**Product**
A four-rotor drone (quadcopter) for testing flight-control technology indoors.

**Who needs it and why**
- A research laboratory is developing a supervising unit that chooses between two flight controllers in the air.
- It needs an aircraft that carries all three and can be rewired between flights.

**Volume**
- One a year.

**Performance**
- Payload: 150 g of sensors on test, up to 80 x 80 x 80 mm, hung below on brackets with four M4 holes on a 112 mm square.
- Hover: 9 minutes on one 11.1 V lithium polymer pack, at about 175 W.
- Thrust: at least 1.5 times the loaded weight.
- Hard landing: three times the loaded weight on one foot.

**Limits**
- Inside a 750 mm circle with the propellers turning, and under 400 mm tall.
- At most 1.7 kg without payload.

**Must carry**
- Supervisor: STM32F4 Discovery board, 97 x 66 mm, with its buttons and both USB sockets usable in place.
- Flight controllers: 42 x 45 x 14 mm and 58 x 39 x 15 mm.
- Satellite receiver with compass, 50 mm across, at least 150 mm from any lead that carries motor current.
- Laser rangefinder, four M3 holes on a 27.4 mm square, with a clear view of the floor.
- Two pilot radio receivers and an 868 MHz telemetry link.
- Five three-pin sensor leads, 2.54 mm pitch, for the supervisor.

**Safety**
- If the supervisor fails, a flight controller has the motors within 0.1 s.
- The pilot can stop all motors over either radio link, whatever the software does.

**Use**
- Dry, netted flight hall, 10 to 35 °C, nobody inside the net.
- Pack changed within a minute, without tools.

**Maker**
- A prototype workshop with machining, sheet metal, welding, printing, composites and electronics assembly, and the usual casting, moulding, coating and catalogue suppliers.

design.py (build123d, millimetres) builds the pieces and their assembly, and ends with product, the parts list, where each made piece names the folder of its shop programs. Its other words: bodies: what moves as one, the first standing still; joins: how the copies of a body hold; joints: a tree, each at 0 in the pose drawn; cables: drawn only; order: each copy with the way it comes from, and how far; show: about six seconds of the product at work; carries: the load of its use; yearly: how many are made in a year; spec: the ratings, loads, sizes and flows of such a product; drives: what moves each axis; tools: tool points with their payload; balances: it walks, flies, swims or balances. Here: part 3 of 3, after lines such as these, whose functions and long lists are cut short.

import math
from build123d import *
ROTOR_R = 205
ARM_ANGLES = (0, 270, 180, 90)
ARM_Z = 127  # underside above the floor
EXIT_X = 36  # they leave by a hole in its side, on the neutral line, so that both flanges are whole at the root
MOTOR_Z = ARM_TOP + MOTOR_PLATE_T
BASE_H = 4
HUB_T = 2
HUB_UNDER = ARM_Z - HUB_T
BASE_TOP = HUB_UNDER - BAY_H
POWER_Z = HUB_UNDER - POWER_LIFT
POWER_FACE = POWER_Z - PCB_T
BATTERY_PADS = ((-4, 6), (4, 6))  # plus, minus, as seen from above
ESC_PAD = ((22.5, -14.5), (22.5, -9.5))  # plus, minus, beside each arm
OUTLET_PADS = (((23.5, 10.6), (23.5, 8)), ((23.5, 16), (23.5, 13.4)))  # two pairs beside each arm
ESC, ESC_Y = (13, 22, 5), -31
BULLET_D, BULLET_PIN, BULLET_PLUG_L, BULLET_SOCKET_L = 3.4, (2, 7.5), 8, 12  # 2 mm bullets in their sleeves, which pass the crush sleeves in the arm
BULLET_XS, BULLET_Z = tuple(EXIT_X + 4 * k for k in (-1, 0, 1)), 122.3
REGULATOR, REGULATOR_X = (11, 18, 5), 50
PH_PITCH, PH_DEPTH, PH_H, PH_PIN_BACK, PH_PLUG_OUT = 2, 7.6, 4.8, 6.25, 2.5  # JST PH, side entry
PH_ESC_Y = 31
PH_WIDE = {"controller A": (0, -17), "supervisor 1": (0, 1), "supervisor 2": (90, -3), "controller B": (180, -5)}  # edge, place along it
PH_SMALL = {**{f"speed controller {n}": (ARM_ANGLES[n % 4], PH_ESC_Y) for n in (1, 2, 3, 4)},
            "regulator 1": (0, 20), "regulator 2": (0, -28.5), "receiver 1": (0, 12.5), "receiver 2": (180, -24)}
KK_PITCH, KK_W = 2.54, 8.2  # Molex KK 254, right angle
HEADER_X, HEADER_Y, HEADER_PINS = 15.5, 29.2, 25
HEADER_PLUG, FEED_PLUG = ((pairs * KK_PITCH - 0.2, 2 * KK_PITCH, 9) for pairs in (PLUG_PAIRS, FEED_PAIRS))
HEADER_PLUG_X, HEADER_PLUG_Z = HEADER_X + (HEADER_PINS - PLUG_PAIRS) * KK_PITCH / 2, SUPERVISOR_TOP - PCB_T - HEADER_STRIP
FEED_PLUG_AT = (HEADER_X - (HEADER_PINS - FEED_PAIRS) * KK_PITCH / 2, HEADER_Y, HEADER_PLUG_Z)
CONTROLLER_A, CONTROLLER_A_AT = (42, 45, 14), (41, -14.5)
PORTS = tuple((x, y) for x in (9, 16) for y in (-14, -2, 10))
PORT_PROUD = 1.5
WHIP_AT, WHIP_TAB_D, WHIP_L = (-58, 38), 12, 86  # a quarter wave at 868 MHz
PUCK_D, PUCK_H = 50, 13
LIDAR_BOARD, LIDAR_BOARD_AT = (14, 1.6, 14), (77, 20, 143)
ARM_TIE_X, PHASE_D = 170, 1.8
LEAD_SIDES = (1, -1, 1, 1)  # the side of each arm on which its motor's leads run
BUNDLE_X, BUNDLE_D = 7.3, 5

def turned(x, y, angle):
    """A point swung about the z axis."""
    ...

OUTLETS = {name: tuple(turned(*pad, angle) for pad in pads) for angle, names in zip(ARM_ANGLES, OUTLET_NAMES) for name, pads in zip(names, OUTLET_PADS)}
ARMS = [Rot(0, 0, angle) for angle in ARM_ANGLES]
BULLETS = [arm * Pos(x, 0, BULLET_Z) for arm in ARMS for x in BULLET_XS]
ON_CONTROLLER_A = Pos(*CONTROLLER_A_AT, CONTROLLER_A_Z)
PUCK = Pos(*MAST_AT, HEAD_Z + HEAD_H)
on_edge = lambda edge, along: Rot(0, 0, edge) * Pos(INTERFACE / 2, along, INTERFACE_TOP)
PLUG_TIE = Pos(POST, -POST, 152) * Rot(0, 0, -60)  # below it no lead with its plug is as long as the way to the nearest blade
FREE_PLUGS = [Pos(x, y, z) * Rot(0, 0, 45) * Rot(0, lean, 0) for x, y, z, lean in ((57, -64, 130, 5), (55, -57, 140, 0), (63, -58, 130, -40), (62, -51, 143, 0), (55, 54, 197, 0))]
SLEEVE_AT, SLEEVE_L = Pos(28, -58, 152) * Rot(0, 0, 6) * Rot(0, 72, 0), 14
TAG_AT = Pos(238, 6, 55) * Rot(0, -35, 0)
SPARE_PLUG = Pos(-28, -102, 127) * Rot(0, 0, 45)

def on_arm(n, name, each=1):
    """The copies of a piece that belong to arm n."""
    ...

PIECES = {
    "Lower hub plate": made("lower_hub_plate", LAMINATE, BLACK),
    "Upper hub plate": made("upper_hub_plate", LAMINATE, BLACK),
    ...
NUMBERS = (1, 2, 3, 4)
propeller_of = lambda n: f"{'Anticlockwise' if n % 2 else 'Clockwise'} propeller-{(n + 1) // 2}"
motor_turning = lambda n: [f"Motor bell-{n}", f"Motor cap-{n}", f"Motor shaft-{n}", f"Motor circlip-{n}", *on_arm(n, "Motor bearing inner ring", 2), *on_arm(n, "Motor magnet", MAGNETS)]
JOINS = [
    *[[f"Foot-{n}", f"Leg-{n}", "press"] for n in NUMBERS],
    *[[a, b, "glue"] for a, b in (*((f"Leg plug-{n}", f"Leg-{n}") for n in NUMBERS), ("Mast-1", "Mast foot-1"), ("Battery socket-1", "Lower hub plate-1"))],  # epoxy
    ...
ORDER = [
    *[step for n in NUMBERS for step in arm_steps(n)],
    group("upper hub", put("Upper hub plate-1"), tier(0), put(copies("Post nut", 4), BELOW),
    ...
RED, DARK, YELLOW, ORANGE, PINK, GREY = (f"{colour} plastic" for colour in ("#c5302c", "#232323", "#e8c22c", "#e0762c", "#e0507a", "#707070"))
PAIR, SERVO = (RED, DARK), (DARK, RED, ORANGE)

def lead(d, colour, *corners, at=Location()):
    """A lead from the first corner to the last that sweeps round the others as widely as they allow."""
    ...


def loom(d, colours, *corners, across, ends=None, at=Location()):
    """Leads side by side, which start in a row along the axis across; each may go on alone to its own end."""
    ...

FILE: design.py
def outlet(pads, d):
    """The plus and the minus lead lie on their pads of the distribution board."""
    return [[(*pad, POWER_FACE - d / 2)] for pad in pads]


def plug(edge, along):
    """The back of a plug on the interface board."""
    return (on_edge(edge, along) * Pos(PH_PLUG_OUT, 0, PH_H / 2)).position


def port_top(n, along=0):
    return (ON_CONTROLLER_A * Pos(PORTS[n][0], PORTS[n][1] + along, CONTROLLER_A[2] + PORT_PROUD)).position


def header_end(side, pitches=0):
    return HEADER_PLUG_X + pitches * KK_PITCH, side * HEADER_Y, HEADER_PLUG_Z - HEADER_PLUG[2]


def hanging(at, rise=9):
    """The last corners of a lead on which a plug hangs."""
    return [(at * Pos(0, 0, rise)).position, at.position]


def tied(x, y):
    """The corners at which a lead runs down through the tie of the free plugs."""
    return [(PLUG_TIE * Pos(BUNDLE_X + x, y, z)).position for z in (8, -6.5)]


PHASE_Z = MOTOR_Z + BASE_H / 2
PHASES = (  # from the motor's base, through the tie, under the arm into its slot and along inside
    ((196.5, 6, PHASE_Z), (193.5, 9, PHASE_Z), (190, 12.5, 147), (178.5, 13.5, 142.5), (174.5, 9, 131.5), (165, 8, 132.5), (160, 12, 124.5), (152, 3, 121.5), (146, 3, 133), (130, 3.8, 134), (59, 3.8, 134)),
    ((197.5, 7.5, PHASE_Z), (195, 10.5, 147.5), (190, 15.5, 143), (185, 15.5, 130.5), (177.5, 12.5, 129.5), (172.5, 8, 130), (166, 9, 130), (161, 8, 124), (155, 1, 123.5), (147, 0.5, 131), (130, 3.8, 131), (59, 3.8, 131)),
    ((199, 9, PHASE_Z), (196.5, 12, 147.5), (192, 16.5, 143.5), (189.5, 15.5, 126.5), (178.5, 11, 125.5), (171.5, 8.5, 128.5), (166.5, 9, 127.5), (162.5, 6.5, 123.5), (156.5, -2, 124), (148, -3, 130), (130, -3.8, 132), (59, -3.8, 132)),
)
PHASE_ENDS = [  # out by the grommet, and down through the lower hub plate in a loop that gives the slack to part the bullets
    ((49, y, z), (EXIT_X + dx, y, z), (EXIT_X + dx, 10, z), (x, 22, z), (x, 22, BULLET_Z), (x, BULLET_PLUG_L, BULLET_Z))
    for (dx, y, z), x in zip(((0, -3, 135.5), (1, -2, 133.8), (-1, -4, 133.8)), (BULLET_XS[1], BULLET_XS[2], BULLET_XS[0]))]
ESC_FACE = HUB_UNDER - ESC[2] - PHASE_D / 2
ESC_SUPPLY = (((33, -39, ESC_FACE), (33, -27, ESC_FACE), (28, -16, ESC_FACE)), ((39, -39, ESC_FACE), (39, -24, ESC_FACE), (31, -12, ESC_FACE - 1)))
ESC_SIGNAL = ((42, 36, 122.5), (56, 36, 121), (54.5, 37, 140.5), (52, 40, 166), (49, 41.5, 188), (45, 42, 204.5), (48.5, 32.5, 210.5))  # it climbs beside the next arm
REGULATOR_FEED = ((REGULATOR_X, 9, 122.5), (REGULATOR_X, 18, 121.5), (43, 19, 117.5), (29, 15, 118))
FEED_START = plug(*PH_WIDE["supervisor 1"]) - (0, 2 * PH_PITCH, 0)  # between its ways 1 and 2
KILL_LEAD = ((204, 0, 107.8), (202.3, 0, 134), (186, 3, 129.8), (175, 3, 129.8), (165, 4, 138.8), (11, 4, 138.8))
RECEIVER_LEAD = ((201.5, 0, 107.5), (201, 0, 135), (186, -2.5, 130.5), (176, -3, 130), (165, -4.5, 138.5), (11, -4.5, 138.5))
AERIAL = ((225, 5, 77), (235, 7, 66), (229, 7, 51), (215, 7.5, 47), (210, 8, 60), (216, 5, 75))
WHIP = ((219, 4, 75.5), (224, 5, 62), (235, 6, 59), TAG_AT.position)

# Rails
#   11.1 V, 50 A at the peak: battery (3 Ah, 25 C), thin-walled 12 AWG leads, plug (90 A), 60 A main fuse on the distribution board.
#   Pulling the plug cuts everything. Nothing cuts a motor for a low pack: controller A reads its voltage through an 11 to 1 divider on the
#   distribution board and controller B through its power module, and either lands at 10.2 V. The alarm watches each cell through the balance lead.
#   5 V, 3 A: regulator 1 (outlet fused 1.5 A), through J5 for the supervisor and, fused 0.5 A, the five sensor sockets. No flight controller hangs on it.
#   The supervisor takes it from J8 by a 26 AWG pair, on pins 3 (5 V) and 1 (ground) of its header P2.
#   5 V, 3 A: regulator 2 (outlet fused 1.5 A), for controller A, and from it receiver 1, rangefinder, telemetry radio, buzzer and the four free plugs.
#   4.8 V, 20 mA: the interface board's logic, through a diode from each regulator (J5, J15); either alone keeps it running.
#   12 V, 2 A: power module (outlet fused 1.5 A), for controller B, and from it receiver 2, satellite puck, status module, bus hub and the free plug at the right-hand post.
#   11.1 V: three light strips (each fused 200 mA) and the spare plug (fused 2 A).
# Drives
#   Motor n (12 A at the peak): three thin-walled 18 AWG phase leads through arm n and three bullet pairs from speed controller n (20 A), which has an
#   18 AWG pair from the distribution board and a signal pair from Jn of the interface board. The speed controllers sense the back EMF: no encoders, no brakes.
#   Handover: the interface board passes controller A's signals (J6), and B's (J7) only while the supervisor keeps pulsing SELECT (J8).
#   45 ms after the supervisor hangs, resets or loses its lead or supply, controller A flies.
#   Stop: the pilot's kill switch comes from each receiver straight to the interface board (J16, J17), where timers read it without a program.
#   A 1 ms pulse from either receiver takes the signals off all four motors, whatever the controllers and the supervisor do; so does silence from both.
#   The pack is plugged in with the switch at stop. On a lost link the receivers hold that channel, and the controller in charge lands.
# Sensors
#   Gyroscopes, accelerometers and barometers are inside the controllers. The rangefinder and receiver 1 go to controller A, the puck and
#   receiver 2 to controller B, the five sensor sockets through J9 to the supervisor.
#   The supervisor's pins: on P1, PD8 and PD9 serial, PD10 CUT_SEEN, PB15 BEAT_A, PD11 BEAT_B, PD12 SELECT; on P2, the sensors on PA8 and PC6 to PC9.
CABLES = [
    # battery to its plug
    *lead(3.5, RED, (17.2, 52, 158), (14, 95, 158), (14, 95, 132), (14, 82, 132)),
    *lead(3.5, DARK, (20.8, 52, 158), (24, 95, 158), (24, 95, 132), (24, 82, 132)),
    # socket to the back of the distribution board
    *lead(3.5, RED, (14, 38, 132), (16.5, 20, 133), (2, 6.5, 133), (*BATTERY_PADS[0], POWER_Z + 1.75)),
    *lead(3.5, DARK, (24, 38, 132), (22, 19, 132), (8.5, 6, 131.5), (*BATTERY_PADS[1], POWER_Z + 1.75)),
    # supply of the speed controllers
    *[cable for arm_at in ARMS for route, pad, colour in zip(ESC_SUPPLY, outlet(ESC_PAD, PHASE_D), PAIR) for cable in lead(PHASE_D, colour, *route, *pad, at=arm_at)],

    # phase leads from the motors to their bullets, and from these to the speed controllers
    *[cable for arm_at, side in zip(ARMS, LEAD_SIDES) for phase, end in zip(PHASES, PHASE_ENDS) for cable in lead(PHASE_D, DARK, *[(x, side * y, z) for x, y, z in phase], *end, at=arm_at)],
    *[cable for at in BULLETS for cable in lead(PHASE_D, DARK, (0, -BULLET_SOCKET_L, 0), (0, ESC_Y + ESC[1] / 2, 0), at=at)],
    # signal pairs of the speed controllers
    *[cable for arm_at in ARMS for cable in loom(0.9, (ORANGE, DARK), *ESC_SIGNAL, plug(0, PH_ESC_Y), across=Axis.Y, at=arm_at)],
    # supply of the regulators
    *[cable for arm_at in (ARMS[3], ARMS[0]) for cable in loom(1.2, PAIR[::-1], *REGULATOR_FEED, across=Axis.X, ends=outlet(OUTLET_PADS[1], 1.2)[::-1], at=arm_at)],
    # regulator 1 to the interface board
    *loom(1.2, PAIR, (9, REGULATOR_X, 122.5), (30, 49, 118), (47, 48, 118), (58, 42, 122), (57, 42.5, 160), (51, 36.5, 183.5), (55, 27, 199), (56, 20, 211), plug(*PH_SMALL["regulator 1"]), across=Axis.Y),
    # regulator 2 to controller A, and a twin to the interface board
    *loom(1.2, (ORANGE, DARK), (REGULATOR_X + 2, -9, 122.5), (52, -22, 121), (55, -40, 119), (57, -46, 135), (56, -49, 166), (53, -41, 182), (53, -36, 194), (50, -27.5, 192), port_top(0), across=Axis.X),
    *lead(1.6, RED, (REGULATOR_X - 2, -9, 122.5), (48, -24, 122), (55, -37, 122), (56, -42, 140), (53, -47, 163), (50, -45, 184), (54, -38, 204), (53, -28.5, 211), plug(*PH_SMALL["regulator 2"])),
    # the pack's voltage to controller A, twin
    *lead(1.4, YELLOW, (*OUTLETS["pack sense"][0], POWER_FACE - 0.7), (31, 8, 117), (46, 0, 116), (52, -22, 116), (58, -42, 117), (59.5, -45.5, 140), (59, -47, 168), (57.5, -39, 184), (57, -30, 193), port_top(3)),
    # supply of the power module
    *loom(1.8, PAIR, (-23, -40, 179), (-34, -39.5, 179), (-31, -57, 170), (-47, -58, 168), (-47, -58, 154), (-33, -58, 149), (-25, -62.5, 144), (-21.5, -61, 117), (-8, -45, 116), (14, -34, 117), across=Axis.Z, ends=outlet(OUTLETS["power module"], 1.8)),
    # power module to controller B
    *loom(1.2, PAIR, (17, -41, 180), (29, -41, 183), (30, -27, 183), (31, -20, 194), (46, -12, 194), (46, -3, 194), (37, -3, 194), across=Axis.Y),
    # supply of the light strips
    *[cable for arm_at, start in ((ARMS[1], 110), (ARMS[2], 85)) for cable in loom(1, PAIR, (start, 8.4, 131.5), (start - 7, 9, 130), (74, 11, 122), (58, 11.5, 118), (30, 9.3, 118.5), across=Axis.Z, ends=outlet(OUTLET_PADS[0], 1), at=arm_at)],
    *loom(1, PAIR, (110, -8.4, 131.5), (92, -8.7, 129), (76, -10, 122), (58, -11, 117.5), (44, -3, 117.5), (30, 8, 118), across=Axis.Z, ends=outlet(OUTLET_PADS[0], 1), at=ARMS[3]),
    # spare outlet for a payload
    *loom(1.6, (ORANGE, GREY), SPARE_PLUG.position, (-29.5, -104, 134.5), (-33.5, -81, 132), (-29, -60, 121), (-28, -44, 115), (-33, -24, 115), (-29, -15, 118), across=Axis.X, ends=outlet(OUTLETS["spare"], 1.6)),
    # balance leads to the alarm
    *loom(0.9, (RED, DARK, DARK, DARK), (-24, -52, 156), (-25, -62, 156), (-44, -62, 160), (-46.5, -60, 175), (-46.5, -49, 175), across=Axis.Z),
    # controller A to the interface board, six cores
    *lead(2, GREY, port_top(2), (50, -5, 192), (55, -16, 199), (54, -17, 211), plug(*PH_WIDE["controller A"])),
    # controller B to the interface board, six cores
    *lead(2, DARK, (-19, 5, 196), (-52, 5, 196), (-52, 5, 211), plug(*PH_WIDE["controller B"])),
    # 5 V and ground from the interface board to the supervisor
    *loom(1.2, PAIR, FEED_START, (47.5, -3, 211), (47.5, -3, 220), (28, -3, 220), (4, HEADER_Y, 214.5), (*FEED_PLUG_AT[:2], 214.5), Vector(FEED_PLUG_AT) - (0, 0, FEED_PLUG[2]), across=Axis.Y),
    # select, cut and heartbeats between interface board and supervisor, four cores
    *lead(1.8, DARK, plug(*PH_WIDE["supervisor 1"]), (51, 1, 211), (51.5, -8.5, 217.5), (39, -16, 216), (38, -27.5, 213.5), header_end(-1)),
    # sensor lines to the supervisor: three twin leads, their spare length tied up
    *loom(1.3, (YELLOW, RED, DARK), plug(*PH_WIDE["supervisor 2"]), (3, 55.5, 210), (27, 61, 203), (44, 51, 198), (59, 45, 197), (61, 42, 205.5), (49.5, 43.5, 212), (49.5, 44, 229), (55, 49.5, 240.5), (65.5, 46.5, 235.5), (56.5, 41.5, 222), (54.5, 37, 215), (40.5, 29, 214), header_end(1, 0.5), across=Axis.X),
    # serial line from the supervisor to controller A, twin
    *lead(1.2, ORANGE, header_end(-1, -2), (34.5, -30.5, 215), (44.5, -34.5, 215), (48, -43, 215), (49.5, -42, 230), (60, -39, 226), (60, -24, 214), (57, 3, 200), (58, 32, 184), (58, 38, 196), (58.5, 12, 196), (57, -4, 192), port_top(5)),
    # satellite puck to controller B, four cores
    *lead(3, DARK, (PUCK * Pos(PUCK_D / 2 + 4, 0, 4.5)).position, (64.5, 53, 342.5), (63, 52, 321.5), (49.5, 52, 293.5), (44, 48, 274), (43, 48, 255), (49.5, 44.5, 235), (46.5, 40, 216), (51, 43, 207), (45, 53, 196), (31, 48.5, 193.5), (31, 27.5, 197)),
    # status module to controller B, four cores
    *lead(2.5, GREY, (22, -35, 200), (31, -38, 199), (38, -49, 198.5), (60, -49, 198.5), (65, -37, 198.5), (52, -24, 201), (49, -10, 202), (45.5, 0.5, 199.5), (37, 2, 198)),
    # bus hub to controller B, four cores
    *lead(1.6, DARK, (-17, -21, 194), (-15, -11.5, 194)),
    # power module's data to the bus hub
    *lead(1.6, DARK, (-24, -30, 193), (-34, -29, 193), (-33, -4, 193), (-33, -4, 179), (-32, -27, 179), (-23, -27, 179)),
    # telemetry radio to controller A, four cores
    *lead(1.6, DARK, (23.5, -33, 191), (35, -32, 191), (49, -18, 192), port_top(1)),
    # its coaxial lead to the aerial
    *lead(1.13, DARK, (-3, -20, 190.5), (-3, -15.5, 190.5), (-28, -16, 190.5), (-30, 0, 190.5), (-49, 34, 191), (*WHIP_AT, 172), (*WHIP_AT, ARM_Z + 8)),
    # buzzer to controller A
    *loom(0.9, (PINK, DARK), (-22, 29.3, 246.5), (-26, 25, 245), (-35, 34, 245), (-42, 34, 249), (-52, 37, 245), (-52, 38, 200), (-49, 33, 175), (0, 0, 174), (20, -5, 174), across=Axis.Z),
    # rangefinder to its board, and over the arm to controller A
    *loom(1.2, (RED, YELLOW, DARK), (76, 10, 119), (*LIDAR_BOARD_AT[:2], 119), Vector(LIDAR_BOARD_AT) - (0, 0, LIDAR_BOARD[2] - 3), across=Axis.X),
    *loom(1.2, (RED, YELLOW, DARK), Vector(LIDAR_BOARD_AT) - (0, 0, 3), (*LIDAR_BOARD_AT[:2], 150), (75, -11, 147.5), (47, -22.5, 147.5), (50, -38, 152), (51, -53, 163), (48, -48, 175), (49, -37, 174), across=Axis.X),
    # receiver 1 to controller A, and its kill channel to the interface board
    *loom(0.9, SERVO, *RECEIVER_LEAD, (2, 0, 137), (-20, 20, 137), (-28, 46, 136), (-28, 60, 138), (-27, 55, 174), (-8, 55, 174), across=Axis.Y, at=ARMS[1]),
    *lead(1.2, DARK, *[(ARMS[1] * Pos(*corner)).position for corner in KILL_LEAD], (20, 21, 139.8), (46, 31.5, 139), (60, 32, 141), (59, 25, 195), (52, 12.5, 211), plug(*PH_SMALL["receiver 1"])),
    # receiver 2 to controller B, and its kill channel to the interface board
    *loom(0.9, SERVO, *RECEIVER_LEAD, (6, 8, 134), (20, 20, 135), (26, 46, 135), (28, 57.5, 139), (17, 55, 180), (16, 54, 196), (16, 19, 196), across=Axis.Y, at=ARMS[3]),
    *lead(1.2, DARK, *[(ARMS[3] * Pos(*corner)).position for corner in KILL_LEAD[:-1]], (-4, 8.5, 138.8), (-13, 8.5, 138.8), (-24, 23, 138), (-46, 30, 138), (-59, 31.5, 141), (-54, 24, 195), (-52, 24, 211), plug(*PH_SMALL["receiver 2"])),
    # aerials of the receivers
    *[cable for arm_at, route in ((ARMS[1], AERIAL), (ARMS[1], WHIP), (ARMS[3], AERIAL)) for cable in lead(0.8, DARK, *route, at=arm_at)],
    # controller A to the free plugs, for sensors on test, three cores each; all four are tied to the front post
    *[cable for x, at, spot in zip((30.3, 32, 33.7), FREE_PLUGS[1:4], ((0.9, -0.9), (0.9, 0.9), (-0.9, 0.9)))
      for cable in lead(1.6, DARK, (x, -37, 175), (x + 1, -56, 177), (x + 3, -59, 163), *tied(*spot), *hanging(at, 145.5 - at.position.Z))],
    *lead(1.6, RED, (24, -37, 170), (23, -56, 170), *[(SLEEVE_AT * Pos(0, 0, s)).position for s in (-9, SLEEVE_L / 2, SLEEVE_L + 5)], *tied(-0.9, -0.9), (52, -59, 145), *hanging(FREE_PLUGS[0], 6)),
    # controller B to the rear free plug, three cores, tied up with the sensor lines
    *lead(1.6, DARK, (37, 16, 196), (50, 17, 196), (53, 36, 204), (53.5, 38, 225), (48.5, 41, 225), (48.5, 41, 213), *hanging(FREE_PLUGS[4], 8)),
]

spin = lambda turns: {f"rotor {n}": 360 * t * (1 if n % 2 else -1) for n, t in zip(NUMBERS, turns)}

product = {
    "name": "Quadcopter technology test drone",
    "yearly": 1,  # a research aircraft, built singly
    "pieces": PIECES,
    "bodies": {"frame": ["Lower hub plate-1"],
               **{f"rotor {n}": [*motor_turning(n), f"Propeller adapter-{n}", *on_arm(n, "Adapter screw", 4), propeller_of(n), f"Propeller washer-{n}", f"Propeller nut-{n}"] for n in NUMBERS}},
    "joins": JOINS,
    "joints": [{"name": f"rotor {n}", "type": "hinge", "on": "frame", "moves": f"rotor {n}", "at": [*turned(ROTOR_R, 0, angle), MOTOR_Z], "axis": [0, 0, 1]} for n, angle in zip(NUMBERS, ARM_ANGLES)],
    # 920 rpm/V gives 0.0104 N m an ampere: 9 A for good and 12 A at the peak, both in the propeller's wash, which cools the vented bell.
    # At the peak a rotor turns 7,200 rpm and lifts 7.5 N; with the payload it hovers at 5,300 rpm, 0.07 N m and 4.1 N.
    "drives": [{"joint": f"rotor {n}", "by": [f"Motor stator-{n}", f"Motor bell-{n}"], "rated": 0.09, "peak": 0.12, "speed": 43200} for n in NUMBERS],
    "tools": [{"on": "Base plate-1", "at": [0, 0, BASE_TOP - HUB_T], "payload_kg": 0.15}],  # an estimate; sensors on test bolt to the base plate's four ears
    "balances": True,
    "cables": CABLES,
    "order": ORDER,
    "show": [{"move": spin((1, 1, 1, 1)), "seconds": 1.2}, {"move": spin((5, 5, 5, 5)), "seconds": 1.5, "steady": True}, {"move": spin((9, 7, 9, 7)), "seconds": 1.2, "steady": True},
             {"move": spin((11, 10, 13, 10)), "seconds": 1.2, "steady": True}, {"move": spin((12, 11, 14, 11)), "seconds": 1.2}],
    "carries": [{"on": ["Upper hub plate-1"], "newtons": 50}],
    "spec": {"grams": 1460, "volts": 11.1, "watts": 175, "run_hours": 0.15},
}
